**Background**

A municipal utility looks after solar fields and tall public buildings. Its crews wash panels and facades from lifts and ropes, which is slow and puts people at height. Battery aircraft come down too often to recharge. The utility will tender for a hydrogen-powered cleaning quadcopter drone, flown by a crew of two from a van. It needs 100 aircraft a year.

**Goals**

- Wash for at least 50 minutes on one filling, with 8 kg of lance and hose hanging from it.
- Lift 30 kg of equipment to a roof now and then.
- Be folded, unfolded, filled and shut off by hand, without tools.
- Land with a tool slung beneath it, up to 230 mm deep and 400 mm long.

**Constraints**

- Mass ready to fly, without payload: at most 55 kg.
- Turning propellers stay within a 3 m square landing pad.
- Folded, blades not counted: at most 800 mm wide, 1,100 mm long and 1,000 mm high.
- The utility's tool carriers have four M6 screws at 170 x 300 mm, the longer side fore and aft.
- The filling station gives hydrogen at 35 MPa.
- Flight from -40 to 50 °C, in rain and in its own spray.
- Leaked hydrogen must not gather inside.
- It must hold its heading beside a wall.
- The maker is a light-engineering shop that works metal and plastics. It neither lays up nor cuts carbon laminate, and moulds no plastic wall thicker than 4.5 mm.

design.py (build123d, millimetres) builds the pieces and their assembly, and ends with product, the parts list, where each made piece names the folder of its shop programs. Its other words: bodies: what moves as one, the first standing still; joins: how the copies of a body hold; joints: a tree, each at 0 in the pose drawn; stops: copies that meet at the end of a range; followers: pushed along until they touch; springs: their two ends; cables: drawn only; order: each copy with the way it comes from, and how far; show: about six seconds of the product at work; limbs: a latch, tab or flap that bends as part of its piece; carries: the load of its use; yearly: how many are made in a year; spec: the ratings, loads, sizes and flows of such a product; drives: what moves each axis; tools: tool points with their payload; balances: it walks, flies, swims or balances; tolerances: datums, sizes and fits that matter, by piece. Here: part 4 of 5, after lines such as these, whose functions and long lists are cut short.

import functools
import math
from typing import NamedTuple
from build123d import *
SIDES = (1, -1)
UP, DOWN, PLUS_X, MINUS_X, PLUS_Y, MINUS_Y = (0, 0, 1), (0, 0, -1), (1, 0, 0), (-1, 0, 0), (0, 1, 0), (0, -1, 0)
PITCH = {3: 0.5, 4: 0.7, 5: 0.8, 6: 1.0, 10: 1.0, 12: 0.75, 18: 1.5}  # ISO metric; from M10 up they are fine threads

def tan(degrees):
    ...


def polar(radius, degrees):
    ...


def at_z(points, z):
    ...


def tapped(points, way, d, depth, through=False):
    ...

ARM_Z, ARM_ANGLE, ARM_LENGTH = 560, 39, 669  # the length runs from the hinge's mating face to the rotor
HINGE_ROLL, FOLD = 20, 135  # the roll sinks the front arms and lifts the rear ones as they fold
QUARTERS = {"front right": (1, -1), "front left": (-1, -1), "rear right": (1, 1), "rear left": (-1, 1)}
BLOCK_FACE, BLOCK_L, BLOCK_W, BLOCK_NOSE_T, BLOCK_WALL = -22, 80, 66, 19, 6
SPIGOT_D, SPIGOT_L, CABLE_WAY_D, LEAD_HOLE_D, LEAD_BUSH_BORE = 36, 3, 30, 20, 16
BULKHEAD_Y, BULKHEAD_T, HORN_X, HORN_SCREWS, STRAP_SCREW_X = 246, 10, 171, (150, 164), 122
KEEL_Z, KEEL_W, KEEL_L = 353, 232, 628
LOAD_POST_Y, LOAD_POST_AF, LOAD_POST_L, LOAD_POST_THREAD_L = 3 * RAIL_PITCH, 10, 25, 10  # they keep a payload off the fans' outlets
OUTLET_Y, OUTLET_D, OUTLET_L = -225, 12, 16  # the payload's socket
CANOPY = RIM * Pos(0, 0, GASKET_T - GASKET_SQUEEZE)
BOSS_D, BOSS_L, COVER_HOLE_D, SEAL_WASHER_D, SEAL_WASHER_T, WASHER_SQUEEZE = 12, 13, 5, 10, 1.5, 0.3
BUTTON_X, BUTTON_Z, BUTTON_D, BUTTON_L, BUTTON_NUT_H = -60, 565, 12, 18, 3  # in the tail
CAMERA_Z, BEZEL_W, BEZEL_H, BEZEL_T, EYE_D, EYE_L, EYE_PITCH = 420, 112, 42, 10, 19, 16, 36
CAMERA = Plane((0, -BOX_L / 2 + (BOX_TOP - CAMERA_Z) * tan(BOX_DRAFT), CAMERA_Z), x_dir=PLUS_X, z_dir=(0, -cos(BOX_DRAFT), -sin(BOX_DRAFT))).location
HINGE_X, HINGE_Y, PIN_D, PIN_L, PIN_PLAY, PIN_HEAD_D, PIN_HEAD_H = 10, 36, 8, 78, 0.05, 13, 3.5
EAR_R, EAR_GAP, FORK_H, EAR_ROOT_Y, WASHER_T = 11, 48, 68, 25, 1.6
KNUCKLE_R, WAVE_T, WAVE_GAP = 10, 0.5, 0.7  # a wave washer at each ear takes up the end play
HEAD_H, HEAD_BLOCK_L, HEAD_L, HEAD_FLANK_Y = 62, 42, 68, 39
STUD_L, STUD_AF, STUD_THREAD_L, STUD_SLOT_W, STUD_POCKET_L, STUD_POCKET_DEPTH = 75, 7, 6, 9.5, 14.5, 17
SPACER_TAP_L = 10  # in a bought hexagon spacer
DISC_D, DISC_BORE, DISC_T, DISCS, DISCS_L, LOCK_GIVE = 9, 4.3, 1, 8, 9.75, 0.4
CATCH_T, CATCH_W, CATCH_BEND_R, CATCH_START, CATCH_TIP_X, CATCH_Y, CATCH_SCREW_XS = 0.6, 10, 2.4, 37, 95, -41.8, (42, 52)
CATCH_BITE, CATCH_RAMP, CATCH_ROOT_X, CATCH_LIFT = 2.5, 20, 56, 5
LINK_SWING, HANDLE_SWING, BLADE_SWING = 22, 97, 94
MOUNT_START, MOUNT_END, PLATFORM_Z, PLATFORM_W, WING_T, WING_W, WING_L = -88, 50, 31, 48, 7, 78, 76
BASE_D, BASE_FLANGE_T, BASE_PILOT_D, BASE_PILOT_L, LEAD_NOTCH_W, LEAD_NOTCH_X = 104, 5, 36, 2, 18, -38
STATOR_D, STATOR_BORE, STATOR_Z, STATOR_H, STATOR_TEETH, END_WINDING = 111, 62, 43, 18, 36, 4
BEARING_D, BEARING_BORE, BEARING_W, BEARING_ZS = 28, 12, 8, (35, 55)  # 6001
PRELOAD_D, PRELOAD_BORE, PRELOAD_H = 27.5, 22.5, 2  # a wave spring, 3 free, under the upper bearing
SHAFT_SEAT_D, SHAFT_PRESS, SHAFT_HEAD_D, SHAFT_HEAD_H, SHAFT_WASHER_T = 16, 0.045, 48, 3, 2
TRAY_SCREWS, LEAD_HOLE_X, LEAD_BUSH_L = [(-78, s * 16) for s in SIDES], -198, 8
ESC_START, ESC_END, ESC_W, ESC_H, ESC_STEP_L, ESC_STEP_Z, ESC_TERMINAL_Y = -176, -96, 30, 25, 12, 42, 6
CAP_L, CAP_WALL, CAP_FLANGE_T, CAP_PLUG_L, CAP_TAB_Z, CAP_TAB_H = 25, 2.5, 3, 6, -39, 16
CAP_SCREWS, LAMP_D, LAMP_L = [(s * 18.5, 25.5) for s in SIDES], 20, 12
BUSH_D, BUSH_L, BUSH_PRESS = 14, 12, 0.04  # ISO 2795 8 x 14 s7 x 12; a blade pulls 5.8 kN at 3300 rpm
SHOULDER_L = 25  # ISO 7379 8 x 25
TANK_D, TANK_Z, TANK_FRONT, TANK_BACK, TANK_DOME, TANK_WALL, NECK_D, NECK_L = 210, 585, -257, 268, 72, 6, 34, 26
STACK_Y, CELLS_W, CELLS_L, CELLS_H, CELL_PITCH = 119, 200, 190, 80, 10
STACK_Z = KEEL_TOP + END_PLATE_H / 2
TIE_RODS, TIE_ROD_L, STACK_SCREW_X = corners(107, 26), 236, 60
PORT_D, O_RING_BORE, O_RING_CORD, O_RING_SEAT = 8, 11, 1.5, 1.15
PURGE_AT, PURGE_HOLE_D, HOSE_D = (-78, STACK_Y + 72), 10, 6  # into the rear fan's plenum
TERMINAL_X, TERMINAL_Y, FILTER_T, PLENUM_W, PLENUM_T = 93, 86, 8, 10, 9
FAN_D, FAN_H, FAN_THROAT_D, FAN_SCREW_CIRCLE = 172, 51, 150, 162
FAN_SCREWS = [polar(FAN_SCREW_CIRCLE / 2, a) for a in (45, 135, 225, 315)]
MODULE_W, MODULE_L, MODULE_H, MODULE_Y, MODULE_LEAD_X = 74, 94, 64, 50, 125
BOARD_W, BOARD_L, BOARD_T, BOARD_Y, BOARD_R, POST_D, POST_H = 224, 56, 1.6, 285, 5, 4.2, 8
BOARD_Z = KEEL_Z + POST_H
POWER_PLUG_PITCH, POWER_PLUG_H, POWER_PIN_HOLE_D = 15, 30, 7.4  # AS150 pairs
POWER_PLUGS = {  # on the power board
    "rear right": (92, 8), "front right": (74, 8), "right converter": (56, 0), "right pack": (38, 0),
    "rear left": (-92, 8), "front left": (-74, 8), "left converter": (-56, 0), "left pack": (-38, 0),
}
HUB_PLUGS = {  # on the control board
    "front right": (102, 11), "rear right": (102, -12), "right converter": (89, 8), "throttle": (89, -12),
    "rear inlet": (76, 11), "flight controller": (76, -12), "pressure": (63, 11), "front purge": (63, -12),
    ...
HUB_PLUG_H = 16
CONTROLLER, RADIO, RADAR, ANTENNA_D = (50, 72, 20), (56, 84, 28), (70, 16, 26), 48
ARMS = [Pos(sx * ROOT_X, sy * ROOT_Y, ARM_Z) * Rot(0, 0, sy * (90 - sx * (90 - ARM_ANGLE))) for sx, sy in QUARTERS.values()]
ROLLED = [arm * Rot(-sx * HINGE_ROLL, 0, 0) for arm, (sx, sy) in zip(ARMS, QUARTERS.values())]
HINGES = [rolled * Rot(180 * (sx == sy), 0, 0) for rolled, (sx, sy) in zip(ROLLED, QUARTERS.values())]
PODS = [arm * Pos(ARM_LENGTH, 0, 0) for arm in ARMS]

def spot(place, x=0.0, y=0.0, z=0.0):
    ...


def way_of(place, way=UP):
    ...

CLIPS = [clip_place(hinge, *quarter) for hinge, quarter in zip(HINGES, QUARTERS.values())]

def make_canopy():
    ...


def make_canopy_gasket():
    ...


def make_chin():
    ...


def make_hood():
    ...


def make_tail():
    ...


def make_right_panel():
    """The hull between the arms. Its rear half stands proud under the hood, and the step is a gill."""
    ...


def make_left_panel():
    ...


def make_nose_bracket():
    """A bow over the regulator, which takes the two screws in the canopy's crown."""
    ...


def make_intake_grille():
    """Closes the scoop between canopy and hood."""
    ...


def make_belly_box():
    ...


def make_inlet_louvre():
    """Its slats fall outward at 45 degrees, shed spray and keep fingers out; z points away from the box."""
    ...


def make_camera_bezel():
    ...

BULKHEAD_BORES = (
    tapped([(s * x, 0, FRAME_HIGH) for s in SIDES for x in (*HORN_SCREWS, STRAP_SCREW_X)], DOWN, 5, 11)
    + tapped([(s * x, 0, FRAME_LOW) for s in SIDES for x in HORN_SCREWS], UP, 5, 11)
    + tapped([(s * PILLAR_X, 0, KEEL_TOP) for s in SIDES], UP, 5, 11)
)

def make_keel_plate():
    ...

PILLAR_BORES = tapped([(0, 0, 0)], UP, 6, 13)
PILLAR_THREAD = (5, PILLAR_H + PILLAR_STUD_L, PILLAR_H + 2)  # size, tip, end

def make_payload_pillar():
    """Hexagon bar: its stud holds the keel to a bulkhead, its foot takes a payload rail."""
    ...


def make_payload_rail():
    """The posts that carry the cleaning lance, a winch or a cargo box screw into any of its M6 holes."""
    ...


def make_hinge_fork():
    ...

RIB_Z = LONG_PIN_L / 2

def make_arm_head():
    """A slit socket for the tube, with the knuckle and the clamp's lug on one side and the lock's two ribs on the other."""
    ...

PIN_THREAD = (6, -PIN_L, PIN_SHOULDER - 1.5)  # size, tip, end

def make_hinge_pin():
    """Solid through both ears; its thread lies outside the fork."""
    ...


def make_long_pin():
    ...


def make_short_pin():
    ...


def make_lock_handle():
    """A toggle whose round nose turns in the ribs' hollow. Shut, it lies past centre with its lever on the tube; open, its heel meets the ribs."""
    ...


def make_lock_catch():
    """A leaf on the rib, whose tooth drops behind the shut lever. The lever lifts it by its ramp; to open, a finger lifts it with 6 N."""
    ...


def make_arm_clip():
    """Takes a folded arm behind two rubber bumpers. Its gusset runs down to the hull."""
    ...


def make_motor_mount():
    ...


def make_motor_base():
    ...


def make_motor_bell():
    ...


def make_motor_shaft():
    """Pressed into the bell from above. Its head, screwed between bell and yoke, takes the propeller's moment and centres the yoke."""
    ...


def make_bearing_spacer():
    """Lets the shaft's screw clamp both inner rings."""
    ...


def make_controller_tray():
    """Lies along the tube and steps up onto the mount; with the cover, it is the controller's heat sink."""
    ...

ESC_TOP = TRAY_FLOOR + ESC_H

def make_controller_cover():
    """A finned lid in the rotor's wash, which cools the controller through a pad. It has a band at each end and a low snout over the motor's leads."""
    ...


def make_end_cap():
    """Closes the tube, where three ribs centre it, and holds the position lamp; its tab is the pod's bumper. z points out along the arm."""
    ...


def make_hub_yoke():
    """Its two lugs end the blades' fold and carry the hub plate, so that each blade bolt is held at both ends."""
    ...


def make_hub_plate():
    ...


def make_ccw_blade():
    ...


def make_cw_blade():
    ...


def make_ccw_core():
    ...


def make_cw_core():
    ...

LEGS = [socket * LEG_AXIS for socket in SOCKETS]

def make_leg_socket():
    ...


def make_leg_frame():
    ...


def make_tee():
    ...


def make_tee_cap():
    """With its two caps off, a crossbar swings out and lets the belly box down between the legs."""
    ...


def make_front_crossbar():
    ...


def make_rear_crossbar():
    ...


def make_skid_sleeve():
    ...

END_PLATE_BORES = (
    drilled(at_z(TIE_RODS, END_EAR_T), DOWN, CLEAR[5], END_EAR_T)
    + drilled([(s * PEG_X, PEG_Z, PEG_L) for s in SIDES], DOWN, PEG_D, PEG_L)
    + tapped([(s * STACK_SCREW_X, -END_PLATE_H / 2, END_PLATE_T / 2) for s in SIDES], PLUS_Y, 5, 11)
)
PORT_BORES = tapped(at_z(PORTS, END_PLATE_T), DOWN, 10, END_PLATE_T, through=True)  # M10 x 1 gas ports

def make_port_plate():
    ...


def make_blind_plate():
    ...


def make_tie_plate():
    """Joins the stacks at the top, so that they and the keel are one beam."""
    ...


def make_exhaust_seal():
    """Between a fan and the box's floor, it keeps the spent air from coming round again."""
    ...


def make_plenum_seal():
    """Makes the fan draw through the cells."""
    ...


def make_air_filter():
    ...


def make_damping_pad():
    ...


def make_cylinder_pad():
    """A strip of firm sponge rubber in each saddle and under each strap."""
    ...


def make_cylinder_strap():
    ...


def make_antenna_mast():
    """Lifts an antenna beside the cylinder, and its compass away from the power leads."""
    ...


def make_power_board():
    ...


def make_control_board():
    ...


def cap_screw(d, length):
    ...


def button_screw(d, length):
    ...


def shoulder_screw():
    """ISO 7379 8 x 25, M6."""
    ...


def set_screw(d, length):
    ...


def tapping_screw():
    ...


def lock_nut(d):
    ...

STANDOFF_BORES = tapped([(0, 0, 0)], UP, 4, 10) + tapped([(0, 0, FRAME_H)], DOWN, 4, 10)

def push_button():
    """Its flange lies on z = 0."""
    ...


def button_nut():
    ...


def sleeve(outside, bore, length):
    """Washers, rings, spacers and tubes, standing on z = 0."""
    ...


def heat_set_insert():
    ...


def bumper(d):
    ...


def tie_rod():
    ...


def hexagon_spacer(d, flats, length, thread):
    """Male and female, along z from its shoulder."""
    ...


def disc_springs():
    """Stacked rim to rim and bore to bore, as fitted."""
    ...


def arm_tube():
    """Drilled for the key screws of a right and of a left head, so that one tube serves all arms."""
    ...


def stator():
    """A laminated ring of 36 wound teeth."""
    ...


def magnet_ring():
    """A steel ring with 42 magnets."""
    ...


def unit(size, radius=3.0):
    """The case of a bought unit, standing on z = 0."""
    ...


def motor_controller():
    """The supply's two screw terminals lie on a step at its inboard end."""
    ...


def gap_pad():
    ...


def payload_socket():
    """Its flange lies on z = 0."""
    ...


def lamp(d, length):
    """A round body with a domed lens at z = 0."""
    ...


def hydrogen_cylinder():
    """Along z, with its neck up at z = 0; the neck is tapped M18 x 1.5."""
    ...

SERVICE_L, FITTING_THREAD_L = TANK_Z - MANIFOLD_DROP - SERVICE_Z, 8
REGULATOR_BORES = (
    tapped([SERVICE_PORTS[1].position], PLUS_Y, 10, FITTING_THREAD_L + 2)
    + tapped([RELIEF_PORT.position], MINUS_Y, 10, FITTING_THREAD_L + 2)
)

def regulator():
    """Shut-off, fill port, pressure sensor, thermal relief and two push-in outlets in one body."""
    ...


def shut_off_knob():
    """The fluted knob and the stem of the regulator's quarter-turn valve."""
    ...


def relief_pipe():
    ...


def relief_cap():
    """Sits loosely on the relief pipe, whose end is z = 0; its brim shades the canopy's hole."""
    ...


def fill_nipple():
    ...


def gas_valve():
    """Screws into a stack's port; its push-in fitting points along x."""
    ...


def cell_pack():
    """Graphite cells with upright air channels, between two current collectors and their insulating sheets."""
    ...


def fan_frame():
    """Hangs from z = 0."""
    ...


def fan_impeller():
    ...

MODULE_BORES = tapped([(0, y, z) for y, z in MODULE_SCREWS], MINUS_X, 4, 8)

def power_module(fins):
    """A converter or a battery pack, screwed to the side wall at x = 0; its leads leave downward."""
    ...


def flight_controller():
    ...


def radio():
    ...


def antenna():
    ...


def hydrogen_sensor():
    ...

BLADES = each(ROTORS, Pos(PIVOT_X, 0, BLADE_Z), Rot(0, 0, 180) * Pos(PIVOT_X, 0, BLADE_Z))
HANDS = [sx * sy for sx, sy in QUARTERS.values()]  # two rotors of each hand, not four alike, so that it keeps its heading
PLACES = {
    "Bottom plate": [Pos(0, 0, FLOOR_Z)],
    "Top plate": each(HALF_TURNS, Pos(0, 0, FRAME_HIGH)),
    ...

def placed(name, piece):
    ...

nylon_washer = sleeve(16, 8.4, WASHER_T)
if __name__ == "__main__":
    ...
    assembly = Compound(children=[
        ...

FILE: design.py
        *placed("Buffer battery", power_module(fins=0)),  # Buffer battery
        *placed("Module screw, nylon patch", button_screw(4, 8)),  # Module screw, nylon patch
        *placed("Keel plate", make_keel_plate()),  # Keel plate
        *placed("Cell pack", cell_pack()),  # Cell pack
        *placed("Port plate", make_port_plate()),  # Port plate
        *placed("Port O-ring", Torus((O_RING_BORE + O_RING_CORD) / 2, O_RING_CORD / 2)),  # Port O-ring
        *placed("Valve O-ring", Torus((O_RING_BORE + O_RING_CORD) / 2, O_RING_CORD / 2)),  # Valve O-ring
        *placed("Blind plate", make_blind_plate()),  # Blind plate
        *placed("Tie plate", make_tie_plate()),  # Tie plate
        *placed("Purge bush", sleeve(PURGE_HOLE_D, HOSE_D, LEAD_BUSH_L)),  # Purge bush
        *placed("Tie rod", tie_rod()),  # Tie rod
        *placed("Tie rod nut", lock_nut(5)),  # Tie rod nut
        *placed("Plenum seal", make_plenum_seal()),  # Plenum seal
        *placed("Air filter", make_air_filter()),  # Air filter
        *placed("Stack screw, thread lock", button_screw(5, 12)),  # Stack screw, thread lock
        *placed("Inlet valve", gas_valve()),  # Inlet valve
        *placed("Purge valve", gas_valve()),  # Purge valve
        *placed("Fan frame", fan_frame()),  # Fan frame
        *placed("Fan impeller", fan_impeller()),  # Fan impeller
        *placed("Fan screw, thread lock", button_screw(4, 12)),  # Fan screw, thread lock
        *placed("Power board", make_power_board()),  # Power board
        *placed("Control board", make_control_board()),  # Control board
        *placed("Board post", sleeve(POST_D, 3, POST_H)),  # Board post
        *placed("Board screw, thread lock", cap_screw(3, 6)),  # Board screw, thread lock
        *placed("Payload pillar", make_payload_pillar()),  # Payload pillar
        *placed("Payload rail", make_payload_rail()),  # Payload rail
        *placed("Rail screw, nylon patch", button_screw(6, 20)),  # Rail screw, nylon patch
        *placed("Payload post, thread lock", hexagon_spacer(6, LOAD_POST_AF, LOAD_POST_L, LOAD_POST_THREAD_L)),  # Payload post, thread lock
        *placed("Hydrogen cylinder", hydrogen_cylinder()),  # Hydrogen cylinder
        *placed("Regulator", regulator()),  # Regulator
        *placed("Shut-off knob", shut_off_knob()),  # Shut-off knob
        *placed("Relief pipe", relief_pipe()),  # Relief pipe
        *placed("Relief cap", relief_cap()),  # Relief cap
        *placed("Fill nipple", fill_nipple()),  # Fill nipple
        *placed("Cylinder pad", make_cylinder_pad()),  # Cylinder pad
        *placed("Cylinder strap", make_cylinder_strap()),  # Cylinder strap
        *placed("Strap screw, nylon patch", cap_screw(5, 12)),  # Strap screw, nylon patch
        *placed("Damping pad", make_damping_pad()),  # Damping pad
        *placed("Flight controller", flight_controller()),  # Flight controller
        *placed("Radio", radio()),  # Radio
        *placed("Antenna mast", make_antenna_mast()),  # Antenna mast
        *placed("RTK antenna", antenna()),  # RTK antenna
        *placed("Hydrogen sensor", hydrogen_sensor()),  # Hydrogen sensor
        *placed("Obstacle radar", unit(RADAR)),  # Obstacle radar
        *placed("Canopy", make_canopy()),  # Canopy
        *placed("Canopy gasket", make_canopy_gasket()),  # Canopy gasket
        *placed("Intake grille", make_intake_grille()),  # Intake grille
        *placed("Hood", make_hood()),  # Hood
        *placed("Chin", make_chin()),  # Chin
        *placed("Tail", make_tail()),  # Tail
        *placed("Right panel", make_right_panel()),  # Right panel
        *placed("Left panel", make_left_panel()),  # Left panel
        *placed("Nose bracket", make_nose_bracket()),  # Nose bracket
        *placed("Bracket screw, nylon patch", button_screw(4, 12)),  # Bracket screw, nylon patch
        *placed("Hull screw, nylon patch", button_screw(4, 8)),  # Hull screw, nylon patch
        *placed("Panel screw, nylon patch", button_screw(4, 12)),  # Panel screw, nylon patch
        *placed("Button seal", sleeve(BUTTON_D + 3, BUTTON_D, SEAL_WASHER_T)),  # Button seal
        *placed("Power button", push_button()),  # Power button
        *placed("Button nut", button_nut()),  # Button nut
        *placed("Cover insert", heat_set_insert()),  # Cover insert
        *placed("Sealing washer", sleeve(SEAL_WASHER_D, 4, SEAL_WASHER_T)),  # Sealing washer
        *placed("Cover screw, nylon patch", button_screw(4, 12)),  # Cover screw, nylon patch
        *placed("Belly box", make_belly_box()),  # Belly box
        *placed("Inlet louvre", make_inlet_louvre()),  # Inlet louvre
        *placed("Payload socket", payload_socket()),  # Payload socket
        *placed("Payload socket nut", button_nut()),  # Payload socket nut
        *placed("Exhaust seal", make_exhaust_seal()),  # Exhaust seal
        *placed("Camera bezel", make_camera_bezel()),  # Camera bezel
        *placed("Bezel screw", tapping_screw()),  # Bezel screw
        *placed("Camera", lamp(EYE_D, EYE_L)),  # Camera
        *placed("Work lamp", lamp(EYE_D, EYE_L)),  # Work lamp
        *placed("Leg frame", make_leg_frame()),  # Leg frame
        *placed("Leg socket", make_leg_socket()),  # Leg socket
        *placed("Socket screw, thread lock", cap_screw(5, 16)),  # Socket screw, thread lock
        *placed("Leg bolt", cap_screw(4, 40)),  # Leg bolt
        *placed("Leg nut", lock_nut(4)),  # Leg nut
        *placed("Tee", make_tee()),  # Tee
        *placed("Tee cap", make_tee_cap()),  # Tee cap
        *placed("Tee bolt", cap_screw(4, 35)),  # Tee bolt
        *placed("Tee nut", lock_nut(4)),  # Tee nut
        *placed("Front crossbar", make_front_crossbar()),  # Front crossbar
        *placed("Rear crossbar", make_rear_crossbar()),  # Rear crossbar
        *placed("Skid sleeve", make_skid_sleeve()),  # Skid sleeve
        *placed("Arm clip", make_arm_clip()),  # Arm clip
        *placed("Clip bumper", bumper(10)),  # Clip bumper
        *placed("Clip screw, nylon patch", cap_screw(4, 40)),  # Clip screw, nylon patch
        *placed("Hinge fork", make_hinge_fork()),  # Hinge fork
        *placed("Fork screw, thread lock", cap_screw(6, 25)),  # Fork screw, thread lock
        *placed("Hinge pin", make_hinge_pin()),  # Hinge pin
        *placed("Hinge washer", nylon_washer),  # Hinge washer
        *placed("Wave washer", sleeve(16, 8.4, WAVE_T)),  # Wave washer
        *placed("Hinge nut washer", sleeve(12, 6.4, WASHER_T)),  # Hinge nut washer
        *placed("Hinge nut", lock_nut(6)),  # Hinge nut
        *placed("Long pin", make_long_pin()),  # Long pin
        *placed("Lock stud", hexagon_spacer(4, STUD_AF, STUD_L, STUD_THREAD_L)),  # Lock stud
        *placed("Short pin", make_short_pin()),  # Short pin
        *placed("Lock spring", disc_springs()),  # Lock spring
        *placed("Lock screw, nylon patch", cap_screw(4, 25)),  # Lock screw, nylon patch
        *placed("Lock handle", make_lock_handle()),  # Lock handle
        *placed("Arm head", make_arm_head()),  # Arm head
        *placed("Lock catch", make_lock_catch()),  # Lock catch
        *placed("Catch screw, thread lock", button_screw(3, 6)),  # Catch screw, thread lock
        *placed("Head screw, thread lock", cap_screw(4, 20)),  # Head screw, thread lock
        *placed("Key screw, thread lock", button_screw(5, 8)),  # Key screw, thread lock
        *placed("Arm tube", arm_tube()),  # Arm tube
        *placed("Motor mount", make_motor_mount()),  # Motor mount
        *placed("Mount key, thread lock", set_screw(5, 8)),  # Mount key, thread lock
        *placed("Mount screw, thread lock", cap_screw(5, 20)),  # Mount screw, thread lock
        *placed("End cap", make_end_cap()),  # End cap
        *placed("Cap screw, nylon patch", cap_screw(3, 10)),  # Cap screw, nylon patch
        *placed("Position lamp", lamp(LAMP_D, LAMP_L)),  # Position lamp
        *placed("Controller tray", make_controller_tray()),  # Controller tray
        *placed("Tray screw, thread lock", button_screw(4, 8)),  # Tray screw, thread lock
        *placed("Lead bush", sleeve(LEAD_HOLE_D, LEAD_BUSH_BORE, LEAD_BUSH_L)),  # Lead bush
        *placed("Motor controller", motor_controller()),  # Motor controller
        *placed("Thermal pad", gap_pad()),  # Thermal pad
        *placed("Controller cover", make_controller_cover()),  # Controller cover
        *placed("Lid screw, nylon patch", cap_screw(3, 10)),  # Lid screw, nylon patch
        *placed("Motor base", make_motor_base()),  # Motor base
        *placed("Base screw, thread lock", cap_screw(4, 12)),  # Base screw, thread lock
        *placed("Stator", stator()),  # Stator
        *placed("Bearing spring", sleeve(PRELOAD_D, PRELOAD_BORE, PRELOAD_H)),  # Bearing spring
        *placed("Bearing outer ring", sleeve(BEARING_D, 17.3, BEARING_W)),  # Bearing outer ring
        *placed("Bearing inner ring", sleeve(17.1, BEARING_BORE, BEARING_W)),  # Bearing inner ring
        *placed("Bearing spacer", make_bearing_spacer()),  # Bearing spacer
        *placed("Motor shaft", make_motor_shaft()),  # Motor shaft
        *placed("Shaft washer", sleeve(15, 5.3, SHAFT_WASHER_T)),  # Shaft washer
        *placed("Shaft screw, thread lock", button_screw(5, 12)),  # Shaft screw, thread lock
        *placed("Motor bell", make_motor_bell()),  # Motor bell
        *placed("Magnet ring", magnet_ring()),  # Magnet ring
        *placed("Hub yoke", make_hub_yoke()),  # Hub yoke
        *placed("Yoke screw, thread lock", cap_screw(4, 12)),  # Yoke screw, thread lock
        *placed("CW blade", make_cw_blade()),  # CW blade
        *placed("CCW blade", make_ccw_blade()),  # CCW blade
        *placed("CW blade core", make_cw_core()),  # CW blade core
        *placed("CCW blade core", make_ccw_core()),  # CCW blade core
        *placed("Blade bush", sleeve(BUSH_D + BUSH_PRESS, PIN_D, BUSH_L)),  # Blade bush
        *placed("Blade washer", nylon_washer),  # Blade washer
        *placed("Hub plate", make_hub_plate()),  # Hub plate
        *placed("Hub screw, thread lock", button_screw(5, 12)),  # Hub screw, thread lock
        *placed("Blade bolt", shoulder_screw()),  # Blade bolt
        *placed("Blade nut", lock_nut(6)),  # Blade nut
    ])


# ================================================================ The product's lists


def copies(*names):
    return [f"{name}-{k + 1}" for name in names for k in range(len(PLACES[name]))]


def share(k, parts, *names):
    """The k-th of equal shares of these pieces' copies: those of one arm, stack or side."""
    return [copy for name in names for n in [len(PLACES[name]) // parts] for copy in copies(name)[k * n:(k + 1) * n]]


def one(name, k):
    return f"{name}-{k + 1}"


def place_of(copy):
    name, _, number = copy.rpartition("-")
    return PLACES[name][int(number) - 1]


def xyz(vector):
    return [round(v, 5) for v in vector]


def threads(bores):
    return [{"male": False, "d": b.d, "pitch": PITCH[b.d], "from": xyz(b.at),
             "to": xyz(Vector(b.at) + Vector(b.way) * b.depth)} for b in bores if b.kind == "tap"]


def male_thread(d, tip, end):
    return [{"male": True, "d": d, "pitch": PITCH[d], "from": [0, 0, end], "to": [0, 0, tip]}]


def spacer_threads(d, length, thread):
    return male_thread(d, -thread, 0) + threads(tapped([(0, 0, length)], DOWN, d, SPACER_TAP_L))


def made(folder, material, finish, **more):
    return {"folder": folder, "material": material, "finish": finish, **more}


def bought(what, finish, material, grams, **more):
    return {"bought": what, "finish": finish, "material": material, "grams": grams, **more}


def stainless(standard):
    return {"bought": standard, "finish": "stainless steel", "material": "stainless steel 304"}


def black(standard):
    return {"bought": standard, "finish": "blackened steel", "material": "stainless steel 304"}


ALUMINIUM, STEEL, PIN_STEEL = "aluminium 6061-T6", "stainless steel 303", "alloy steel 42CrMo4"  # the last as sold, 30 HRC
ANODISED, NYLON_GREY, SILVER = "#48494b anodised aluminium", "#424345 plastic", "#cfcfd1 paint"
BLADE_COPIES = [one("CCW blade" if HANDS[k // 2] > 0 else "CW blade", 2 * (k // 4) + k % 2) for k in range(8)]
CORE_COPIES = [copy.replace("blade", "blade core") for copy in BLADE_COPIES]
CYLINDER_VALVE = "cylinder valve and regulator 35 to 0.07 MPa with fill port, pressure sensor and thermal relief"
SOLENOID_VALVE = "hydrogen solenoid valve, normally shut, M10 x 1, swivel push-in fitting, 12 V 2 W"

PIECES = {
    "Bottom plate": made("bottom_plate", ALUMINIUM, ANODISED),
    "Top plate": made("top_plate", ALUMINIUM, ANODISED),
    "Side wall": made("side_wall", ALUMINIUM, ANODISED),
    "Right corner block": made("right_block", ALUMINIUM, ANODISED),
    "Left corner block": made("left_block", ALUMINIUM, ANODISED),
    "Bulkhead": made("bulkhead", ALUMINIUM, ANODISED, threads=threads(BULKHEAD_BORES)),
    "Keel plate": made("keel_plate", ALUMINIUM, ANODISED),
    "Port plate": made("port_plate", ALUMINIUM, "aluminium", threads=threads(END_PLATE_BORES + PORT_BORES)),
    "Blind plate": made("blind_plate", ALUMINIUM, "aluminium"),
    "Plenum seal": made("plenum_seal", "foam", "black foam"),
    "Air filter": made("air_filter", "foam", "grey foam"),
    "Power board": made("power_board", "FR4", "green"),
    "Control board": made("control_board", "FR4", "green"),
    "Payload pillar": made("payload_pillar", ALUMINIUM, ANODISED, threads=threads(PILLAR_BORES) + male_thread(*PILLAR_THREAD)),
    "Payload rail": made("payload_rail", ALUMINIUM, ANODISED),
    "Cylinder pad": made("cylinder_pad", "foam", "black foam"),
    "Cylinder strap": made("cylinder_strap", "aluminium 5052-H32", "aluminium"),
    "Damping pad": made("damping_pad", "foam", "black foam"),
    "Canopy": made("canopy", "ASA", SILVER, inside="black plastic"),
    "Canopy gasket": made("canopy_gasket", "foam", "black foam"),
    "Intake grille": made("intake_grille", "ASA", "black plastic"),
    "Hood": made("hood", "ASA", "#74a5d4 paint", inside="black plastic"),
    "Chin": made("chin", "ASA", SILVER),
    "Tail": made("tail", "ASA", SILVER),
    "Right panel": made("right_panel", "PA12", SILVER),
    "Left panel": made("left_panel", "PA12", SILVER),
    "Nose bracket": made("nose_bracket", "PA12", NYLON_GREY),
    "Belly box": made("belly_box", "ASA", "#2d2f2e plastic"),
    "Camera bezel": made("camera_bezel", "PA12", "#5a5b5c plastic"),
    "Leg frame": made("leg_frame", ALUMINIUM, ANODISED),
    "Leg socket": made("leg_socket", ALUMINIUM, ANODISED),
    "Tee": made("tee", "PA12", NYLON_GREY),
    "Front crossbar": made("front_crossbar", ALUMINIUM, ANODISED),
    "Rear crossbar": made("rear_crossbar", ALUMINIUM, ANODISED),
    "Skid sleeve": made("skid_sleeve", "rubber EPDM", "black rubber"),
    "Arm clip": made("arm_clip", "PA6-GF30", NYLON_GREY),
    "Hinge fork": made("hinge_fork", ALUMINIUM, ANODISED),
    "Hinge pin": made("hinge_pin", PIN_STEEL, "nickel", threads=male_thread(*PIN_THREAD)),
    "Long pin": made("long_pin", PIN_STEEL, "nickel"),
    "Short pin": made("short_pin", PIN_STEEL, "nickel"),
    "Lock handle": made("lock_handle", "aluminium 7075-T6", ANODISED),
    "Arm head": made("arm_head", "aluminium 7075-T6", ANODISED),
    "Motor mount": made("motor_mount", ALUMINIUM, ANODISED),
    "End cap": made("end_cap", "PA6-GF30", NYLON_GREY),
    "Controller tray": made("controller_tray", ALUMINIUM, ANODISED),
    "Controller cover": made("controller_cover", ALUMINIUM, ANODISED),
    "Motor base": made("motor_base", ALUMINIUM, ANODISED),
    "Motor shaft": made("motor_shaft", "stainless steel 420", "stainless steel"),
    "Bearing spacer": made("bearing_spacer", STEEL, "stainless steel"),
    "Motor bell": made("motor_bell", ALUMINIUM, ANODISED),
    "Hub yoke": made("hub_yoke", "aluminium 7075-T6", ANODISED),
    "Hub plate": made("hub_plate", "aluminium 7075-T6", ANODISED),
    "CW blade": made("cw_blade", "PA6-GF30", "#5c5d5f plastic"),
    "CCW blade": made("ccw_blade", "PA6-GF30", "#5c5d5f plastic"),
    "CW blade core": made("cw_core", "PA6-GF30", "#5c5d5f plastic"),
    "CCW blade core": made("ccw_core", "PA6-GF30", "#5c5d5f plastic"),
    "Tie plate": made("tie_plate", ALUMINIUM, ANODISED),
    "Exhaust seal": made("exhaust_seal", "foam", "black foam"),
    "Lock catch": made("lock_catch", "stainless spring steel 301", "blackened steel", flexible=True),
    "Cylinder stop": made("cylinder_stop", "aluminium 5052-H32", "aluminium"),
    "Inlet louvre": made("inlet_louvre", "PA12", "#2d2f2e plastic"),
    "Antenna mast": made("antenna_mast", "PA12", NYLON_GREY),
    "Tee cap": made("tee_cap", "PA12", NYLON_GREY),
    "Arm tube": bought("roll-wrapped carbon fibre tube 50 x 46, ground to f7, cut to length and drilled", "#48494b plastic", "carbon fibre", 330),
    "Stator": bought("frameless outrunner motor 11118, 95 rpm/V, 54 V 2600 W, sensorless", "copper", "electrical steel", 640),
    "Magnet ring": bought("frameless outrunner motor 11118, 95 rpm/V, 54 V 2600 W, sensorless", "blackened steel", "steel", 200),
    "Motor controller": bought("potted field-oriented motor controller 54 V 150 A, screw terminals, PWM and CAN", "black plastic", "aluminium", 130),
    "Position lamp": bought("LED position lamp 20 mm, 12 V 2 W", "clear", "PC", 6),
    "Work lamp": bought("LED work lamp 19 mm, 12 V 5 W", "#6c6d70 plastic", "PC", 12),
    "Camera": bought("camera module 19 mm, 12 V 2 W", "#3a3b3d plastic", "aluminium", 22),
    "Cell pack": bought("air-cooled PEM fuel cell pack 3500 W, graphite plates, insulating end sheets, thermistor",
                        "#333436 paint", "graphite", 2700),
    "Fan frame": bought("axial fan with brushless motor, 172 x 51, 54 V 110 W", "black plastic", "aluminium",
                        460, threads=threads(tapped(at_z(FAN_SCREWS, 0), DOWN, 4, 10))),
    "Fan impeller": bought("axial fan with brushless motor, 172 x 51, 54 V 110 W", "black plastic", "PBT", 190),
    "Inlet valve": bought(SOLENOID_VALVE, "stainless steel", "stainless steel 316", 45, threads=male_thread(10, -8, 0)),
    "Purge valve": bought(SOLENOID_VALVE, "stainless steel", "stainless steel 316", 45, threads=male_thread(10, -8, 0)),
    "Hydrogen cylinder": bought("carbon-wrapped hydrogen cylinder 19 L, 35 MPa, neck M18 x 1.5", "#202124 plastic", "carbon fibre",
                                5600, threads=threads(tapped([(0, 0, 0)], DOWN, 18, NECK_L))),
    "Regulator": bought(CYLINDER_VALVE, "aluminium", "aluminium", 200, threads=male_thread(18, -20, 0) + threads(REGULATOR_BORES)),
    "Shut-off knob": bought(CYLINDER_VALVE, "black paint", "aluminium", 28),
    "Relief cap": bought("rubber rain cap for a 10 mm pipe", "black rubber", "rubber EPDM", 2),
    "Relief pipe": bought("vent pipe 10 x 6 with sealing stud M10 x 1", "stainless steel", "stainless steel 316", 28,
                          threads=male_thread(10, -FITTING_THREAD_L, 0)),
    "Fill nipple": bought("hydrogen fill nipple 35 MPa with check valve and sealing stud M10 x 1", "stainless steel", "stainless steel 316", 36,
                          threads=male_thread(10, -FITTING_THREAD_L, 0)),
    "Converter": bought("DC/DC converter 3500 W to 54 V, with precharge, fan output, 12 V output and CAN",
                        "aluminium", "aluminium", 620, threads=threads(MODULE_BORES)),
    "Buffer battery": bought("lithium buffer battery 13S 48.1 V 2.7 Ah 75C with protection board, fuse, switch input and thermistor",
                             "#27496d plastic", "PC", 860, threads=threads(MODULE_BORES)),
    "Flight controller": bought("flight controller with inertial unit and compass, 5 V 3 W", "black paint", "aluminium", 95),
    "Radio": bought("radio, video link and two-antenna RTK receiver with fan, 12 V 10 W", "black paint", "aluminium", 130),
    "RTK antenna": bought("helical GNSS antenna with compass", "white plastic", "ASA", 30),
    "Hydrogen sensor": bought("hydrogen leak sensor on a mast, 5 V", "grey plastic", "PC", 18),
    "Obstacle radar": bought("77 GHz obstacle radar, 12 V 2 W", "black plastic", "PBT", 60),
    "Lock stud": bought("hexagon spacer M4 x 75 + 6, male and female", "stainless steel", STEEL, 24, threads=spacer_threads(4, STUD_L, STUD_THREAD_L)),
    "Payload post, thread lock": bought("hexagon spacer M6 x 25 + 10, male and female", "stainless steel", STEEL, 17,
                                        threads=spacer_threads(6, LOAD_POST_L, LOAD_POST_THREAD_L)),
    "Payload socket": bought("four-pole panel socket M12 x 0.75 with seal, IP67", "black plastic", "PA6", 6, threads=male_thread(OUTLET_D, -12, 0)),
    "Lock spring": bought("eight conical spring washers DIN 6796 M4 in series, zinc flake", "zinc steel", "spring steel", 3.1),
    "Bearing spring": bought("wave washer for a 28 mm bearing, 3 free, 60 N at 2", "stainless steel", "stainless spring steel 301", 0.6),
    "Blade bush": bought("sintered bronze bush ISO 2795 8 x 14 x 12", "bronze", "sintered bronze", 8.5),
    "Thermal pad": bought("silicone thermal pad 64 x 28 x 1, 6 W/m K, self-adhesive", "grey rubber", "silicone", 5),
    "Blade bolt": bought("shoulder screw ISO 7379 8 x 25 M6, 12.9", "blackened steel", "steel", 15,
                         threads=male_thread(6, -SHOULDER_L - 11, -SHOULDER_L)),
    "Shaft washer": bought("heavy washer DIN 7349 M5", "stainless steel", "stainless steel 304", 2.4),
    "Power button": bought("two-pole latching push button M12 x 0.75, IP67, 36 V 2 A", "stainless steel", STEEL, 8,
                           threads=male_thread(BUTTON_D, -12, 0)),
    "Button seal": bought("rubber washer 12 x 15 x 1.5", "black rubber", "rubber EPDM", 0.1),
    **{name: bought("panel nut M12 x 0.75", "stainless steel", STEEL, 1.5, threads=threads(tapped([(0, 0, 0)], UP, BUTTON_D, BUTTON_NUT_H)))
       for name in ("Button nut", "Payload socket nut")},
    "Standoff": bought("hexagon spacer M4 x 70, female both ends", "aluminium", "aluminium", 10, threads=threads(STANDOFF_BORES)),
    "Block grommet": bought("rubber grommet for a 20 mm hole in 6 mm plate, bore 16", "black rubber", "rubber EPDM", 1.5),
    "Purge bush": bought("rubber sleeve 10 x 6 x 8", "black rubber", "rubber EPDM", 0.5),
    "Lead bush": bought("rubber sleeve 20 x 16 x 8", "black rubber", "rubber EPDM", 1),
    "Edge trim": bought("rubber edge trim for 10 mm plate, cut to length", "black rubber", "rubber EPDM", 4),
    "Grommet": bought("rubber grommet for a 16 mm hole in 2.5 mm sheet, bore 10", "black rubber", "rubber EPDM", 1),
    "Sealing washer": bought("rubber washer 4 x 10 x 1.5", "light grey rubber", "rubber EPDM", 0.1),
    "Bearing outer ring": {"bought": "BEARING 6001"},
    "Bearing inner ring": {"bought": "BEARING 6001"},
    "Hinge washer": {"bought": "NYLON M8", "finish": "black plastic"},
    "Wave washer": {"bought": "DIN137 M8", "finish": "stainless steel", "material": "stainless spring steel 301"},
    "Blade washer": {"bought": "NYLON M8", "finish": "black plastic"},
    "Clip bumper": {"bought": "FOOT 10x3"},
    "Stop pad": {"bought": "FOOT 20x3"},
    "Stop stud": {"bought": "STUD M5x16"},
    "Cover insert": {"bought": "INSERT M4x6"},
    **{name: {"bought": "CLINCH M4"} for name in ("Clinch nut", "Hull nut")},
    "Board post": {"bought": "STANDOFF M3x8"},
    **{name: {"bought": "ORING 11x1.5", "material": "rubber FKM"} for name in ("Port O-ring", "Valve O-ring")},
    "Tie rod": stainless(f"ROD M5x{TIE_ROD_L}"),
    "Bezel screw": stainless("TAPPING 2.9x9.5"),
    **{name: stainless("ISO7040 M5") for name in ("Tie rod nut", "Stop nut")},
    **{name: black("ISO7040 M6") for name in ("Blade nut", "Hinge nut")},
    "Hinge nut washer": black("ISO7089 M6"),
    **{name: black("ISO10511 M4") for name in ("Leg nut", "Tee nut")},
    **{name: stainless("ISO7380 M5x12") for name in ("Lower frame screw, thread lock", "Upper frame screw, thread lock",
                                                     "Stack screw, thread lock", "Shaft screw, thread lock")},
    **{name: stainless("ISO7380 M4x8") for name in ("Module screw, nylon patch", "Hull screw, nylon patch", "Tray screw, thread lock",
                                                    "Standoff screw, thread lock")},
    **{name: stainless("ISO7380 M4x12") for name in ("Fan screw, thread lock", "Cover screw, nylon patch", "Bracket screw, nylon patch",
                                                     "Panel screw, nylon patch")},
    **{name: black("ISO4762 M3x10") for name in ("Cap screw, nylon patch", "Lid screw, nylon patch")},
    **{name: black("ISO4762 M4x12") for name in ("Base screw, thread lock", "Yoke screw, thread lock")},
    "Board screw, thread lock": black("ISO4762 M3x6"),
    "Key screw, thread lock": black("ISO7380 M5x8"),
    "Hub screw, thread lock": black("ISO7380 M5x12"),
    "Rail screw, nylon patch": stainless("ISO7380 M6x20"),
    "Strap screw, nylon patch": stainless("ISO4762 M5x12"),
    "Socket screw, thread lock": black("ISO4762 M5x16"),
    "Mount screw, thread lock": black("ISO4762 M5x20"),
    "Fork screw, thread lock": black("ISO4762 M6x25"),
    "Head screw, thread lock": black("ISO4762 M4x20"),
    "Lock screw, nylon patch": black("ISO4762 M4x25"),
    "Catch screw, thread lock": black("ISO7380 M3x6"),
    "Mount key, thread lock": black("ISO4026 M5x8"),
    "Tee bolt": black("ISO4762 M4x35"),
    "Leg bolt": black("ISO4762 M4x40"),
    "Clip screw, nylon patch": black("ISO4762 M4x40"),
}

# ---- Bodies and joints
ARM_PIECES = ("Arm head", "Head screw, thread lock", "Key screw, thread lock", "Lead bush", "Arm tube", "Motor mount", "Mount screw, thread lock",
              "End cap", "Cap screw, nylon patch", "Position lamp", "Controller tray", "Tray screw, thread lock",
              "Motor controller", "Controller cover", "Lid screw, nylon patch", "Motor base",
              "Base screw, thread lock", "Stator", "Bearing outer ring", "Bearing spring", "Mount key, thread lock", "Thermal pad",
              "Lock catch", "Catch screw, thread lock")
ROTOR_PIECES = ("Bearing inner ring", "Bearing spacer", "Motor shaft", "Shaft washer", "Shaft screw, thread lock",
                "Motor bell", "Magnet ring", "Hub yoke", "Yoke screw, thread lock",
                "Blade washer", "Hub plate", "Hub screw, thread lock", "Blade bolt", "Blade nut")
STOW, STOW_TURN, SHOW_TURNS = 85, 8, 4
BODIES, JOINTS, STOPS, DRIVES = {"frame": ["Bottom plate-1"]}, [], [], []
LIMBS, SPRINGS, FOLLOWERS = [], [], []


def hinge(name, on, moves, place, way=UP, **more):
    JOINTS.append({"name": name, "type": "hinge", "on": on, "moves": moves, "at": xyz(place.position), "axis": xyz(way_of(place, way)), **more})


def unlocked(arm):
    return {f"{arm} handle": 90, f"{arm} link": LINK_SWING}


def blades_stowed(k, turns=0):
    """Both blades swung outward and the rotor turned, so that they lie clear of the other side's."""
    arm = list(QUARTERS)[k]
    return {f"{arm} blade 1": -STOW, f"{arm} blade 2": STOW, f"{arm} rotor": 360 * turns + STOW_TURN}


for k, arm in enumerate(QUARTERS):
    BODIES[f"{arm} arm"] = share(k, 4, *ARM_PIECES)
    BODIES[f"{arm} lock link"] = share(k, 4, "Long pin", "Lock stud", "Lock spring", "Lock screw, nylon patch")
    BODIES[f"{arm} lock pin"] = share(k, 4, "Short pin")
    BODIES[f"{arm} lock handle"] = share(k, 4, "Lock handle")
    BODIES[f"{arm} hub"] = share(k, 4, *ROTOR_PIECES)
    hinge(f"{arm} link", "frame", f"{arm} lock link", PLACES["Long pin"][k], DOWN, range=[0, LINK_SWING], after={f"{arm} handle": 90},
          holds_by=[one("Lock handle", k), one("Arm head", k)])
    pin, spring = PLACES["Short pin"][k], PLACES["Lock spring"][k]
    JOINTS.append({"name": f"{arm} give", "type": "slide", "on": f"{arm} lock link", "moves": f"{arm} lock pin",
                   "at": xyz(pin.position), "axis": xyz(way_of(pin, PLUS_X)), "range": [-LOCK_GIVE, LOCK_GIVE]})
    SPRINGS.append({"copy": one("Lock spring", k), "from": [f"{arm} lock pin", xyz(spring.position)], "to": [f"{arm} lock link", xyz(spot(spring, z=DISCS_L))]})
    FOLLOWERS.append({"joint": f"{arm} give", "between": [one("Lock handle", k), one("Arm head", k)], "toward": -1})
    LIMBS.append({"name": f"{arm} catch", "of": one("Lock catch", k), "range": [0, CATCH_LIFT],
                  "box": [[CATCH_ROOT_X, CATCH_Y - CATCH_W, 0], [2 * CATCH_TIP_X, CATCH_Y + CATCH_W, 2 * RIB_Z]],
                  "at": xyz(spot(HINGES[k], CATCH_ROOT_X, CATCH_Y, RIB_Z)), "axis": xyz(way_of(HINGES[k], MINUS_Y))})
    hinge(f"{arm} handle", f"{arm} lock pin", f"{arm} lock handle", pin, DOWN, range=[0, HANDLE_SWING], after={f"{arm} catch": CATCH_LIFT},
          holds_by=[one("Lock handle", k), one("Arm head", k)])
    # Open, the arm is held by its lock; folded, by the bumpers of its clip
    hinge(f"{arm} fold", "frame", f"{arm} arm", HINGES[k] * Pos(HINGE_X, HINGE_Y), range=[0, FOLD], after={**unlocked(arm), **blades_stowed(k)},
          holds_by=[one("Lock handle", k), one("Arm head", k)])
    hinge(f"{arm} rotor", f"{arm} arm", f"{arm} hub", PODS[k], (0, 0, HANDS[k]))
    for n in (0, 1):
        BODIES[f"{arm} blade {n + 1}"] = [BLADE_COPIES[2 * k + n], CORE_COPIES[2 * k + n], one("Blade bush", 2 * k + n)]
        hinge(f"{arm} blade {n + 1}", f"{arm} hub", f"{arm} blade {n + 1}", BLADES[2 * k + n], range=[-BLADE_SWING, BLADE_SWING],
              holds_by=[one("Blade washer", 4 * k + 2 * n), CORE_COPIES[2 * k + n]])
    STOPS += [
        {"joint": f"{arm} fold", "at": 0, "between": [one("Arm head", k), one("Hinge fork", k)]},
        {"joint": f"{arm} fold", "at": FOLD, "between": [one("Arm tube", k), one("Arm clip", k)]},
        {"joint": f"{arm} handle", "at": 0, "between": [one("Lock handle", k), one("Arm tube", k)]},
    ]
    # A rotor lifts 106 N at 2000 rpm and 5 N m, 180 N at 8.4 N m and the motor's 2600 W, and 290 N at most.
    DRIVES.append({"joint": f"{arm} rotor", "by": [one("Stator", k), one("Magnet ring", k)],
                   "rated": 5, "peak": 14, "speed": 3300 * 6, "brake": False})

for k, end in enumerate(("rear", "front")):
    BODIES[f"{end} impeller"] = [one("Fan impeller", k)]
    hinge(f"{end} fan", "frame", f"{end} impeller", PLACES["Fan impeller"][k])
    DRIVES.append({"joint": f"{end} fan", "by": [one("Fan frame", k), one("Fan impeller", k)],
                   "rated": 0.15, "peak": 0.3, "speed": 6000 * 6, "brake": False})

BODIES["gas knob"] = copies("Shut-off knob")
hinge("gas shut-off", "frame", "gas knob", PLACES["Shut-off knob"][0], range=[0, 90], holds_by=["Shut-off knob-1", "Regulator-1"])


def pairs(firsts, seconds, how):
    """Joins each of the first copies to its share of the second."""
    return [[copy, seconds[k * len(seconds) // len(firsts)], how] for k, copy in enumerate(firsts)]


INSERTS = {"Nose bracket": (1, 2, 9, 10), "Right panel": (3, 5, 6), "Left panel": (4, 7, 8)}
JOINS = [
    *pairs(copies("Clinch nut"), copies("Side wall"), "press"),
    *pairs(copies("Hull nut", "Stop stud"), copies("Bottom plate"), "press"),
    *pairs(copies("Stop pad"), copies("Cylinder stop"), "glue"),
    *pairs(copies("Relief cap"), copies("Relief pipe"), "press"),  # by hand; the relief blows it off
    *pairs(copies("Board post"), copies("Keel plate"), "press"),
    *pairs(copies("Purge bush"), copies("Keel plate"), "glue"),
    *pairs(copies("Exhaust seal", "Inlet louvre"), copies("Belly box"), "glue"),  # the louvres on foam tape, which lets them expand
    *pairs(copies("Lead bush"), copies("Controller tray"), "glue"),
    *[[f"Cover insert-{n}", f"{name}-1", "press"] for name, numbers in INSERTS.items() for n in numbers],  # melted in
    *pairs(copies("Plenum seal"), copies("Keel plate"), "glue"),
    *pairs(copies("Air filter"), copies("Cell pack"), "glue"),  # hook-and-loop tape, so that it can be changed
    *pairs(copies("Cylinder pad"), copies("Bulkhead", "Cylinder strap"), "glue"),
    *pairs(copies("Cylinder pad")[2:], copies("Hydrogen cylinder"), "clamp"),
    # Pad, masts, antennas, radio, sensor and radar stand on double-sided foam tape
    *pairs(["Damping pad-1", "Antenna mast-1"], ["Top plate-1"], "glue"),
    *pairs(["Radio-1", "Antenna mast-2", "Hydrogen sensor-1"], ["Top plate-2"], "glue"),
    *pairs(copies("RTK antenna"), copies("Antenna mast"), "glue"),
    ["Flight controller-1", "Damping pad-1", "glue"],
    ["Obstacle radar-1", "Bottom plate-1", "glue"],
    *pairs(copies("Canopy gasket", "Intake grille"), copies("Canopy"), "glue"),
    *pairs(copies("Camera", "Work lamp"), copies("Camera bezel"), "glue"),
    *pairs(copies("Skid sleeve"), copies("Leg frame"), "glue"),
    *pairs(copies("Tee"), copies("Leg frame") * 2, "clamp"),
    *pairs(copies("Clip bumper"), copies("Arm clip"), "glue"),
    *pairs(copies("Arm head"), copies("Arm tube"), "clamp"),
    *pairs(copies("Motor mount"), copies("Arm tube"), "clamp"),
    *pairs(copies("Position lamp"), copies("End cap"), "glue"),
    *pairs(copies("Motor controller"), copies("Controller tray"), "glue"),
    *pairs(copies("Thermal pad"), copies("Motor controller"), "glue"),
    *pairs(copies("Stator"), copies("Motor base"), "glue"),
    *pairs(copies("Magnet ring"), copies("Motor bell"), "glue"),
    *pairs(copies("Bearing outer ring")[::2], copies("Motor base"), "press"),
    *pairs(BLADE_COPIES, CORE_COPIES, "overmould"),
    *pairs(copies("Blade bush"), CORE_COPIES, "press"),
    *pairs(copies("Motor shaft"), copies("Motor bell"), "press"),
]


# ---- Order of assembly
def put(names, way=None, travel=60):
    names = [names] if isinstance(names, str) else list(names)
    return [{"put": names, **({"from": xyz(way), "travel": travel} if way else {})}]


def drive(names, travel=30, way=UP):
    """Screws, nuts and pins go in along their own axes, those that are parallel in one step."""
    steps = {}
    for name in names:
        steps.setdefault(tuple(round(v, 3) + 0 for v in way_of(place_of(name), way)), []).append(name)
    return [step for group in steps.values() for step in put(group, way_of(place_of(group[0]), way), travel)]


def group(name, steps, way, travel):
    return [{"group": name, "steps": steps}, *put(f"@{name}", way, travel)]


def wall_steps(k):
    inward = (-SIDES[k], 0, 0)
    steps = put(one("Side wall", k)) + drive(share(k, 2, "Clinch nut"), 10) + put(share(k, 2, "Converter", "Buffer battery"), inward, 20)
    return group(f"side wall {k + 1}", steps + drive(share(k, 2, "Module screw, nylon patch")), UP, 90)


def deck_steps(k):
    steps = put(one("Top plate", k)) + put(share(k, 2, "Standoff"), DOWN, 10) + drive(share(k, 2, "Standoff screw, thread lock"))
    return group(f"deck {k + 1}", steps, UP, 90)


def belly_steps():
    steps = put("Belly box-1") + put(copies("Exhaust seal"), UP, 240) + put("Camera bezel-1", way_of(CAMERA), 20) + drive(copies("Bezel screw"), 15)
    steps += drive(copies("Camera", "Work lamp", "Inlet louvre", "Payload socket", "Payload socket nut"), 25)
    return group("belly", steps, DOWN, 240)


def end_stop_steps(k):
    return group(f"end stop {k + 1}", put(one("Cylinder stop", k)) + drive([one("Stop pad", k)], 10, DOWN), UP, 20)


def stack_steps(k):
    out = Vector(0, SIDES[k], 0)
    ports = put(one("Port plate", k)) + put(share(k, 2, "Port O-ring"), -out, 10) + put(share(k, 2, "Valve O-ring"), out, 10)
    steps = put(one("Cell pack", k)) + group(f"ports {k + 1}", ports, out, 20) + put(one("Blind plate", k), -out, 20)
    steps += drive(share(k, 2, "Tie rod"), TIE_ROD_L + 10) + drive(share(k, 2, "Tie rod nut"), 15) + put(one("Air filter", k), UP, 20)
    return group(f"stack {k + 1}", steps, UP, 30)

def keel_steps():
    steps = put("Keel plate-1") + put(copies("Board post", "Purge bush"), DOWN, 15)
    for k in (0, 1):
        steps += put(share(k, 2, "Fan frame", "Fan impeller"), DOWN, 20)
    steps += drive(copies("Fan screw, thread lock")) + put(copies("Plenum seal"), UP,
                                                           20) + stack_steps(0) + stack_steps(1) + put("Tie plate-1", UP, 10)
    steps += drive(copies("Stack screw, thread lock")) + put(copies("Power board", "Control board"), UP,
                                                             20) + drive(copies("Board screw, thread lock"))
    return group("keel", steps, DOWN, 130)


def leg_steps(k):
    steps = put(one("Leg frame", k)) + [{"put": [name], "along": one("Leg frame", k)} for name in share(k, 2, "Skid sleeve")]
    for n in (k, k + 2):
        up = way_of(LEGS[n], DOWN)
        steps += put(one("Tee", n), up, 350) + put(one("Leg socket", n), up, 60) + drive([one("Leg bolt", n)], 50) + drive([one("Leg nut", n)], 10)
        steps += drive(share(n, 4, "Tee bolt")[1:], 40) + drive(share(n, 4, "Tee nut")[1:], 10)
    return group(f"leg {k + 1}", steps, DOWN, 300)


def crossbar_steps():
    """The bars swing into the open tees, under the belly box."""
    steps = [{**put(bar, DOWN)[0], "turn": {"at": xyz(place_of(bar).position), "axis": xyz(way_of(place_of(bar))), "angle": -12}}
             for bar in copies("Front crossbar", "Rear crossbar")]
    return steps + drive(copies("Tee cap"), 20, PLUS_Y) + drive(copies("Tee bolt")[::2], 40) + drive(copies("Tee nut")[::2], 10)


def motor_steps(k):
    outer, inner = share(k, 4, "Bearing outer ring"), share(k, 4, "Bearing inner ring")
    bell = put(one("Motor bell", k)) + put(one("Motor shaft", k), UP, 50) + put(one("Magnet ring", k), DOWN, 30)
    steps = put(one("Motor base", k)) + put([outer[0], inner[0]], DOWN, 20) + put(one("Bearing spacer", k), UP, 25)
    steps += put(one("Bearing spring", k), UP, 15) + put([outer[1], inner[1]], UP, 15) + put(one("Stator", k), UP, 30)
    steps += group(f"bell {k + 1}", bell, UP, 40) + put(one("Shaft washer", k), DOWN, 10) + drive([one("Shaft screw, thread lock", k)])
    return group(f"motor {k + 1}", steps, UP, 30)


def arm_steps(k):
    out, pin_side = way_of(ARMS[k], PLUS_X), way_of(HINGES[k], PLUS_Y)
    of = lambda *names: share(k, 4, *names)
    arm = put(of("Arm tube")) + put(of("Arm head"), -out, 70) + drive(of("Key screw, thread lock", "Head screw, thread lock"), 40)
    arm += put(of("Motor mount"), out, 150) + drive(of("Mount key, thread lock", "Mount screw, thread lock"))
    arm += group(f"cap {k + 1}", put(of("End cap")) + drive(of("Position lamp"), 20), out, 20) + drive(of("Cap screw, nylon patch"), 40)
    arm += put(of("Controller tray"), UP, 20) + drive(of("Tray screw, thread lock", "Lead bush")) + put(of("Motor controller"), UP, 30)
    arm += put(of("Thermal pad"), UP, 10) + put(of("Controller cover"), UP, 30) + drive(of("Lid screw, nylon patch"))
    arm += motor_steps(k) + drive(of("Base screw, thread lock"), 70) + drive(of("Wave washer"), 15) + drive(of("Hinge washer"), 15, DOWN)
    steps = put(of("Hinge fork"), out, 30) + drive(of("Fork screw, thread lock"), 50)
    steps += put(of("Long pin"), way_of(ROLLED[k]), 30) + put(of("Lock stud"), out, 30) + group(f"arm {k + 1}", arm, out, 90)
    steps += drive(of("Hinge pin"), 85) + drive(of("Hinge nut washer"), 15) + drive(of("Hinge nut"), 15)
    steps += group(f"handle {k + 1}", put(of("Lock handle")) + drive(of("Short pin"), 20), out, 30) + put(of("Lock spring"), -pin_side, 20)
    return steps + drive(of("Lock screw, nylon patch"), 27) + drive(of("Lock catch"), 20) + drive(of("Catch screw, thread lock"))


def propeller_steps(k):
    of = lambda *names: share(k, 4, *names)
    washers = of("Blade washer")
    steps = put(of("Hub yoke")) + put(washers[::2], UP, 20)
    for n in (2 * k, 2 * k + 1):
        moulded = put(CORE_COPIES[n]) + put(BLADE_COPIES[n], UP, 30)
        steps += group(f"blade {n + 1}", moulded + put(one("Blade bush", n), UP, 20), UP, 30)
    steps += put(washers[1::2], UP, 10) + put(of("Hub plate"), UP, 10) + drive(of("Blade bolt"), 45)
    steps += drive(of("Hub screw, thread lock")) + drive(of("Blade nut"), 12)
    return group(f"propeller {k + 1}", steps, UP, 30) + drive(of("Yoke screw, thread lock"), 40)


def clip_steps(k):
    steps = put(one("Arm clip", k)) + drive(share(k, 4, "Clip bumper"), 10, DOWN)
    return group(f"clip {k + 1}", steps, way_of(CLIPS[k], PLUS_X), 30) + drive(share(k, 4, "Clip screw, nylon patch"), 90)


def with_inserts(name, way):
    return group(name.lower(), put(f"{name}-1") + drive([f"Cover insert-{n}" for n in INSERTS[name]], 10), way, 110)


def cylinder_steps():
    steps = put("Hydrogen cylinder-1") + put(copies("Regulator", "Shut-off knob"), MINUS_Y, 30) + drive(copies("Relief pipe", "Fill nipple"), 70)
    return group("cylinder", steps, UP, 230)


def strap_steps(k):
    return group(f"strap {k + 1}", put(one("Cylinder strap", k)) + put(one("Cylinder pad", k + 2), DOWN, 100), UP, 110)


def canopy_steps():
    steps = put("Canopy-1") + put("Canopy gasket-1", way_of(CANOPY, DOWN), 10) + put("Intake grille-1", way_of(CANOPY, PLUS_Y), 10)
    return group("canopy", steps, UP, 170)


ORDER = [
    *put("Bottom plate-1"),
    *drive(copies("Hull nut"), 10),
    *put(copies("Stop stud"), DOWN, 20),
    *end_stop_steps(0), *end_stop_steps(1),
    *drive(copies("Stop nut"), 15),
    *put(copies("Right corner block", "Left corner block"), UP, 20),
    *drive(copies("Block grommet"), 15, DOWN),
    *put(copies("Bulkhead"), UP, 250),
    *drive(copies("Edge trim"), 20),
    *drive(copies("Lower frame screw, thread lock")),
    *wall_steps(0), *wall_steps(1),
    *deck_steps(0), *deck_steps(1),
    *drive(copies("Upper frame screw, thread lock")),
    *put(copies("Grommet"), UP, 10),
    *keel_steps(),
    *drive(copies("Payload pillar"), 20, DOWN),
    *drive(copies("Inlet valve", "Purge valve"), 40),
    *put(copies("Damping pad", "Radio", "Antenna mast", "Hydrogen sensor", "Obstacle radar"), UP, 30),
    *put(copies("Flight controller", "RTK antenna"), UP, 30),
    *put("Chin-1", MINUS_Y, 200),
    *group("tail", put("Tail-1") + drive(copies("Button seal"), 10) + drive(copies("Power button", "Button nut"), 25), PLUS_Y, 150),
    *with_inserts("Right panel", PLUS_X),
    *with_inserts("Left panel", MINUS_X),
    *drive(copies("Hull screw, nylon patch", "Panel screw, nylon patch")),
    *leg_steps(0), *leg_steps(1),
    *[{"put": share(k, 4, "Socket screw, thread lock"), "path": [[0, 0, -35], xyz(way_of(ARMS[k], PLUS_X) * 300)]} for k in range(4)],
    *belly_steps(),
    *put(copies("Payload rail"), DOWN, 20),
    *drive(copies("Rail screw, nylon patch", "Payload post, thread lock")),
    *crossbar_steps(),
    *[step for k in range(4) for step in clip_steps(k)],
    *[step for k in range(4) for step in arm_steps(k)],
    *put(copies("Cylinder pad")[:2], UP, 130),
    *cylinder_steps(),
    *strap_steps(0), *strap_steps(1),
    *drive(copies("Strap screw, nylon patch")),
    *with_inserts("Nose bracket", UP),
    *drive(copies("Bracket screw, nylon patch")),
    *canopy_steps(),
    *put("Relief cap-1", UP, 20),
    *put("Hood-1", UP, 180),
    *drive(copies("Sealing washer"), 10),
    *drive(copies("Cover screw, nylon patch"), 20),
    *[step for k in range(4) for step in propeller_steps(k)],
]


# ---- Cables and hoses
def lead(d, finish, route):
    """A cable round the corners of a route of (body, point), bent at a little over three diameters."""
    points, through = [Vector(point) for _, point in route], []
    ways = [(b - a).normalized() for a, b in zip(points, points[1:])]
    through.append([route[0][0], xyz(points[0]), xyz(ways[0])])
    for (body, _), point, before, after in zip(route[1:], points[1:], ways, ways[1:]):
        reach = 3.2 * d * tan(before.get_angle(after) / 2)
        for place, way in ((point - before * reach, before), (point + after * reach, after)):
            if (place - Vector(through[-1][1])).length > 0.5:
                through.append([body, xyz(place), xyz(way)])
    if (points[-1] - Vector(through[-1][1])).length > 0.5:
        through.append([route[-1][0], xyz(points[-1]), xyz(ways[-1])])
    return {"d": d, "finish": finish, "through": through}


def on_frame(*points):
    return [("frame", point) for point in points]


RED, BLACK, GREY, HOSE = "red rubber", "black rubber", "grey rubber", "#7fb6e6 plastic"
POWER_D, PHASE_D, SIGNAL_D, WIRE_D = 6, 5.5, 4, 3
SLACK = [(418 - 26 * k, *polar(16, 90 * k)) for k in range(13)]  # three loose turns in each tube: 85 mm, which the fold draws out
LANES = {"minus": 460, "plus": 468, "top": 477}  # heights in the trough between cylinder and stacks
POLES, ARM_LANE_X, PACK_LANE_X, PHASE_Z = (("plus", RED, -1), ("minus", BLACK, 1)), {1: 103, -1: 93}, 111, 36.5
BOARD_TOP, WINDOW_Y, MODULE_LOW, DROP_AT = BOARD_Z + BOARD_T, BULKHEAD_Y + 12, ARM_Z - MODULE_H / 2, -152


def to_hub(plug, x, z):
    """From the trough through the front bulkhead to a plug of the control board."""
    px, py = HUB_PLUGS[plug]
    return on_frame((x, -WINDOW_Y, z), (px, py - BOARD_Y, z - 12), (px, py - BOARD_Y, BOARD_TOP + HUB_PLUG_H))


def to_bus(plug, side, x, z):
    """From the trough through the rear bulkhead to one pin of a plug of the power board."""
    px, py = POWER_PLUGS[plug]
    pin = (px, BOARD_Y + py + side * POWER_PLUG_PITCH / 2)
    return on_frame((x, WINDOW_Y + 4, z), (*pin, z - 24), (*pin, BOARD_TOP + POWER_PLUG_H))


def arm_leads(k):
    arm, (sx, sy) = list(QUARTERS.items())[k]
    body, x = f"{arm} arm", sx * ARM_LANE_X[sy]

    def down_the_tube(terminal, y, z, lane):
        start = ARM_LENGTH + LEAD_HOLE_X
        drop = spot(ARMS[k], DROP_AT + z, y, z)
        route = [Vector(ARM_LENGTH, 0) + terminal, (start - z, y, terminal[2]), (start - z, y, z), (start - 32, y, z),
                 *[(x, y + dy, z + dz) for x, dy, dz in SLACK], (HEAD_L, y, z)]
        return [(body, spot(ARMS[k], *p)) for p in route] + on_frame(spot(ARMS[k], BLOCK_FACE, y, z), drop, (drop.X, drop.Y, lane))

    leads = []
    for pole, finish, s in POLES:
        terminal, z = (ESC_START + ESC_STEP_L / 4, s * ESC_TERMINAL_Y, ESC_STEP_Z + POWER_D / 2), LANES[pole]
        route = down_the_tube(terminal, s * 3.5, -2, z) + on_frame((x, 215 if sy > 0 else -100, z))
        leads.append(lead(POWER_D, finish, route + to_bus(arm, s, x, z)))
    lane, z = sx * (104 + 4 * sy), LANES["top"]
    route = down_the_tube((ESC_START + ESC_STEP_L, 0, ESC_TOP - 2.5), 0, 4.5, z) + on_frame((lane, 100 if sy > 0 else -205, z))
    leads.append(lead(SIGNAL_D, GREY, route + to_hub(arm, lane, z)))
    for y, finish in ((-5.8, "blue rubber"), (0, BLACK), (5.8, "orange rubber")):
        route = ((ESC_END, y, PHASE_Z), (-BASE_D / 2, y, PHASE_Z), (-46.5, y, STATOR_Z - END_WINDING))
        leads.append(lead(PHASE_D, finish, [(body, spot(PODS[k], *p)) for p in route]))
    lamp_route = ((ESC_START, 0, 38), (LEAD_HOLE_X + 5.5, 0, 38), (LEAD_HOLE_X + 5.5, 0, 10), (0, 0, 0), (MOUNT_END + CAP_L - LAMP_L, 0, 0))
    return leads + [lead(WIRE_D, BLACK, [(body, spot(PODS[k], *p)) for p in lamp_route])]


def source_leads(s):
    """One side's stack, converter, fan and battery; s is 1 on the right."""
    end, side = ("rear", "right") if s > 0 else ("front", "left")
    x, lane, tab_z = s * MODULE_LEAD_X, s * 85, STACK_Z + CELLS_H / 2 + FILTER_T
    far, near = s * (STACK_Y + TERMINAL_Y), s * (STACK_Y - TERMINAL_Y)
    fan = (s * (FAN_THROAT_D / 2 + 3), s * STACK_Y, KEEL_Z - 16)
    leads = [
        lead(POWER_D, RED, on_frame((s * TERMINAL_X, far, tab_z), (s * TERMINAL_X, far, 494), (x, s * (MODULE_Y + 38), 494),
                                    (x, s * (MODULE_Y + 38), MODULE_LOW))),
        lead(POWER_D, BLACK, on_frame((s * TERMINAL_X, near, tab_z), (s * TERMINAL_X, near, 478), (x, near, 508), (x, near, MODULE_LOW))),
        lead(SIGNAL_D, BLACK, on_frame(fan, (x - s, *fan[1:]), (x - s, fan[1], 420), (x + s * 4, s * (MODULE_Y + 24), 490),
                                       (x + s * 4, s * (MODULE_Y + 24), MODULE_LOW))),
        lead(SIGNAL_D, GREY, on_frame((x, s * 14, MODULE_LOW), (x, s * 14, 486),
                                      (lane + s * 6, -160, 478)) + to_hub(f"{side} converter", lane + s * 6, 478)),
        lead(WIRE_D, GREY, on_frame((s * TERMINAL_X, s * 64, tab_z - FILTER_T), (s * TERMINAL_X, s * 64, 453),
                                    (x + s * 8, s * 64, 490), (x + s * 8, s * 64, MODULE_LOW))),
        lead(WIRE_D, GREY, on_frame(*[(x + s * 8, y, z) for y,
                                      z in ((-12, MODULE_LOW), (-12, MODULE_LOW - 14), (12, MODULE_LOW - 14), (12, MODULE_LOW))])),
    ]
    for source, y, across in (("converter", s * MODULE_Y, lane), ("pack", -s * MODULE_Y, s * PACK_LANE_X)):
        for pole, finish, t in POLES:  # side by side, so that their fields cancel
            start, z = (x, y - 4 * t), LANES[pole]
            route = on_frame((*start, MODULE_LOW), (*start, z), (across, 150, z))
            leads.append(lead(POWER_D, finish, route + to_bus(f"{side} {source}", t, across, z)))
    return leads
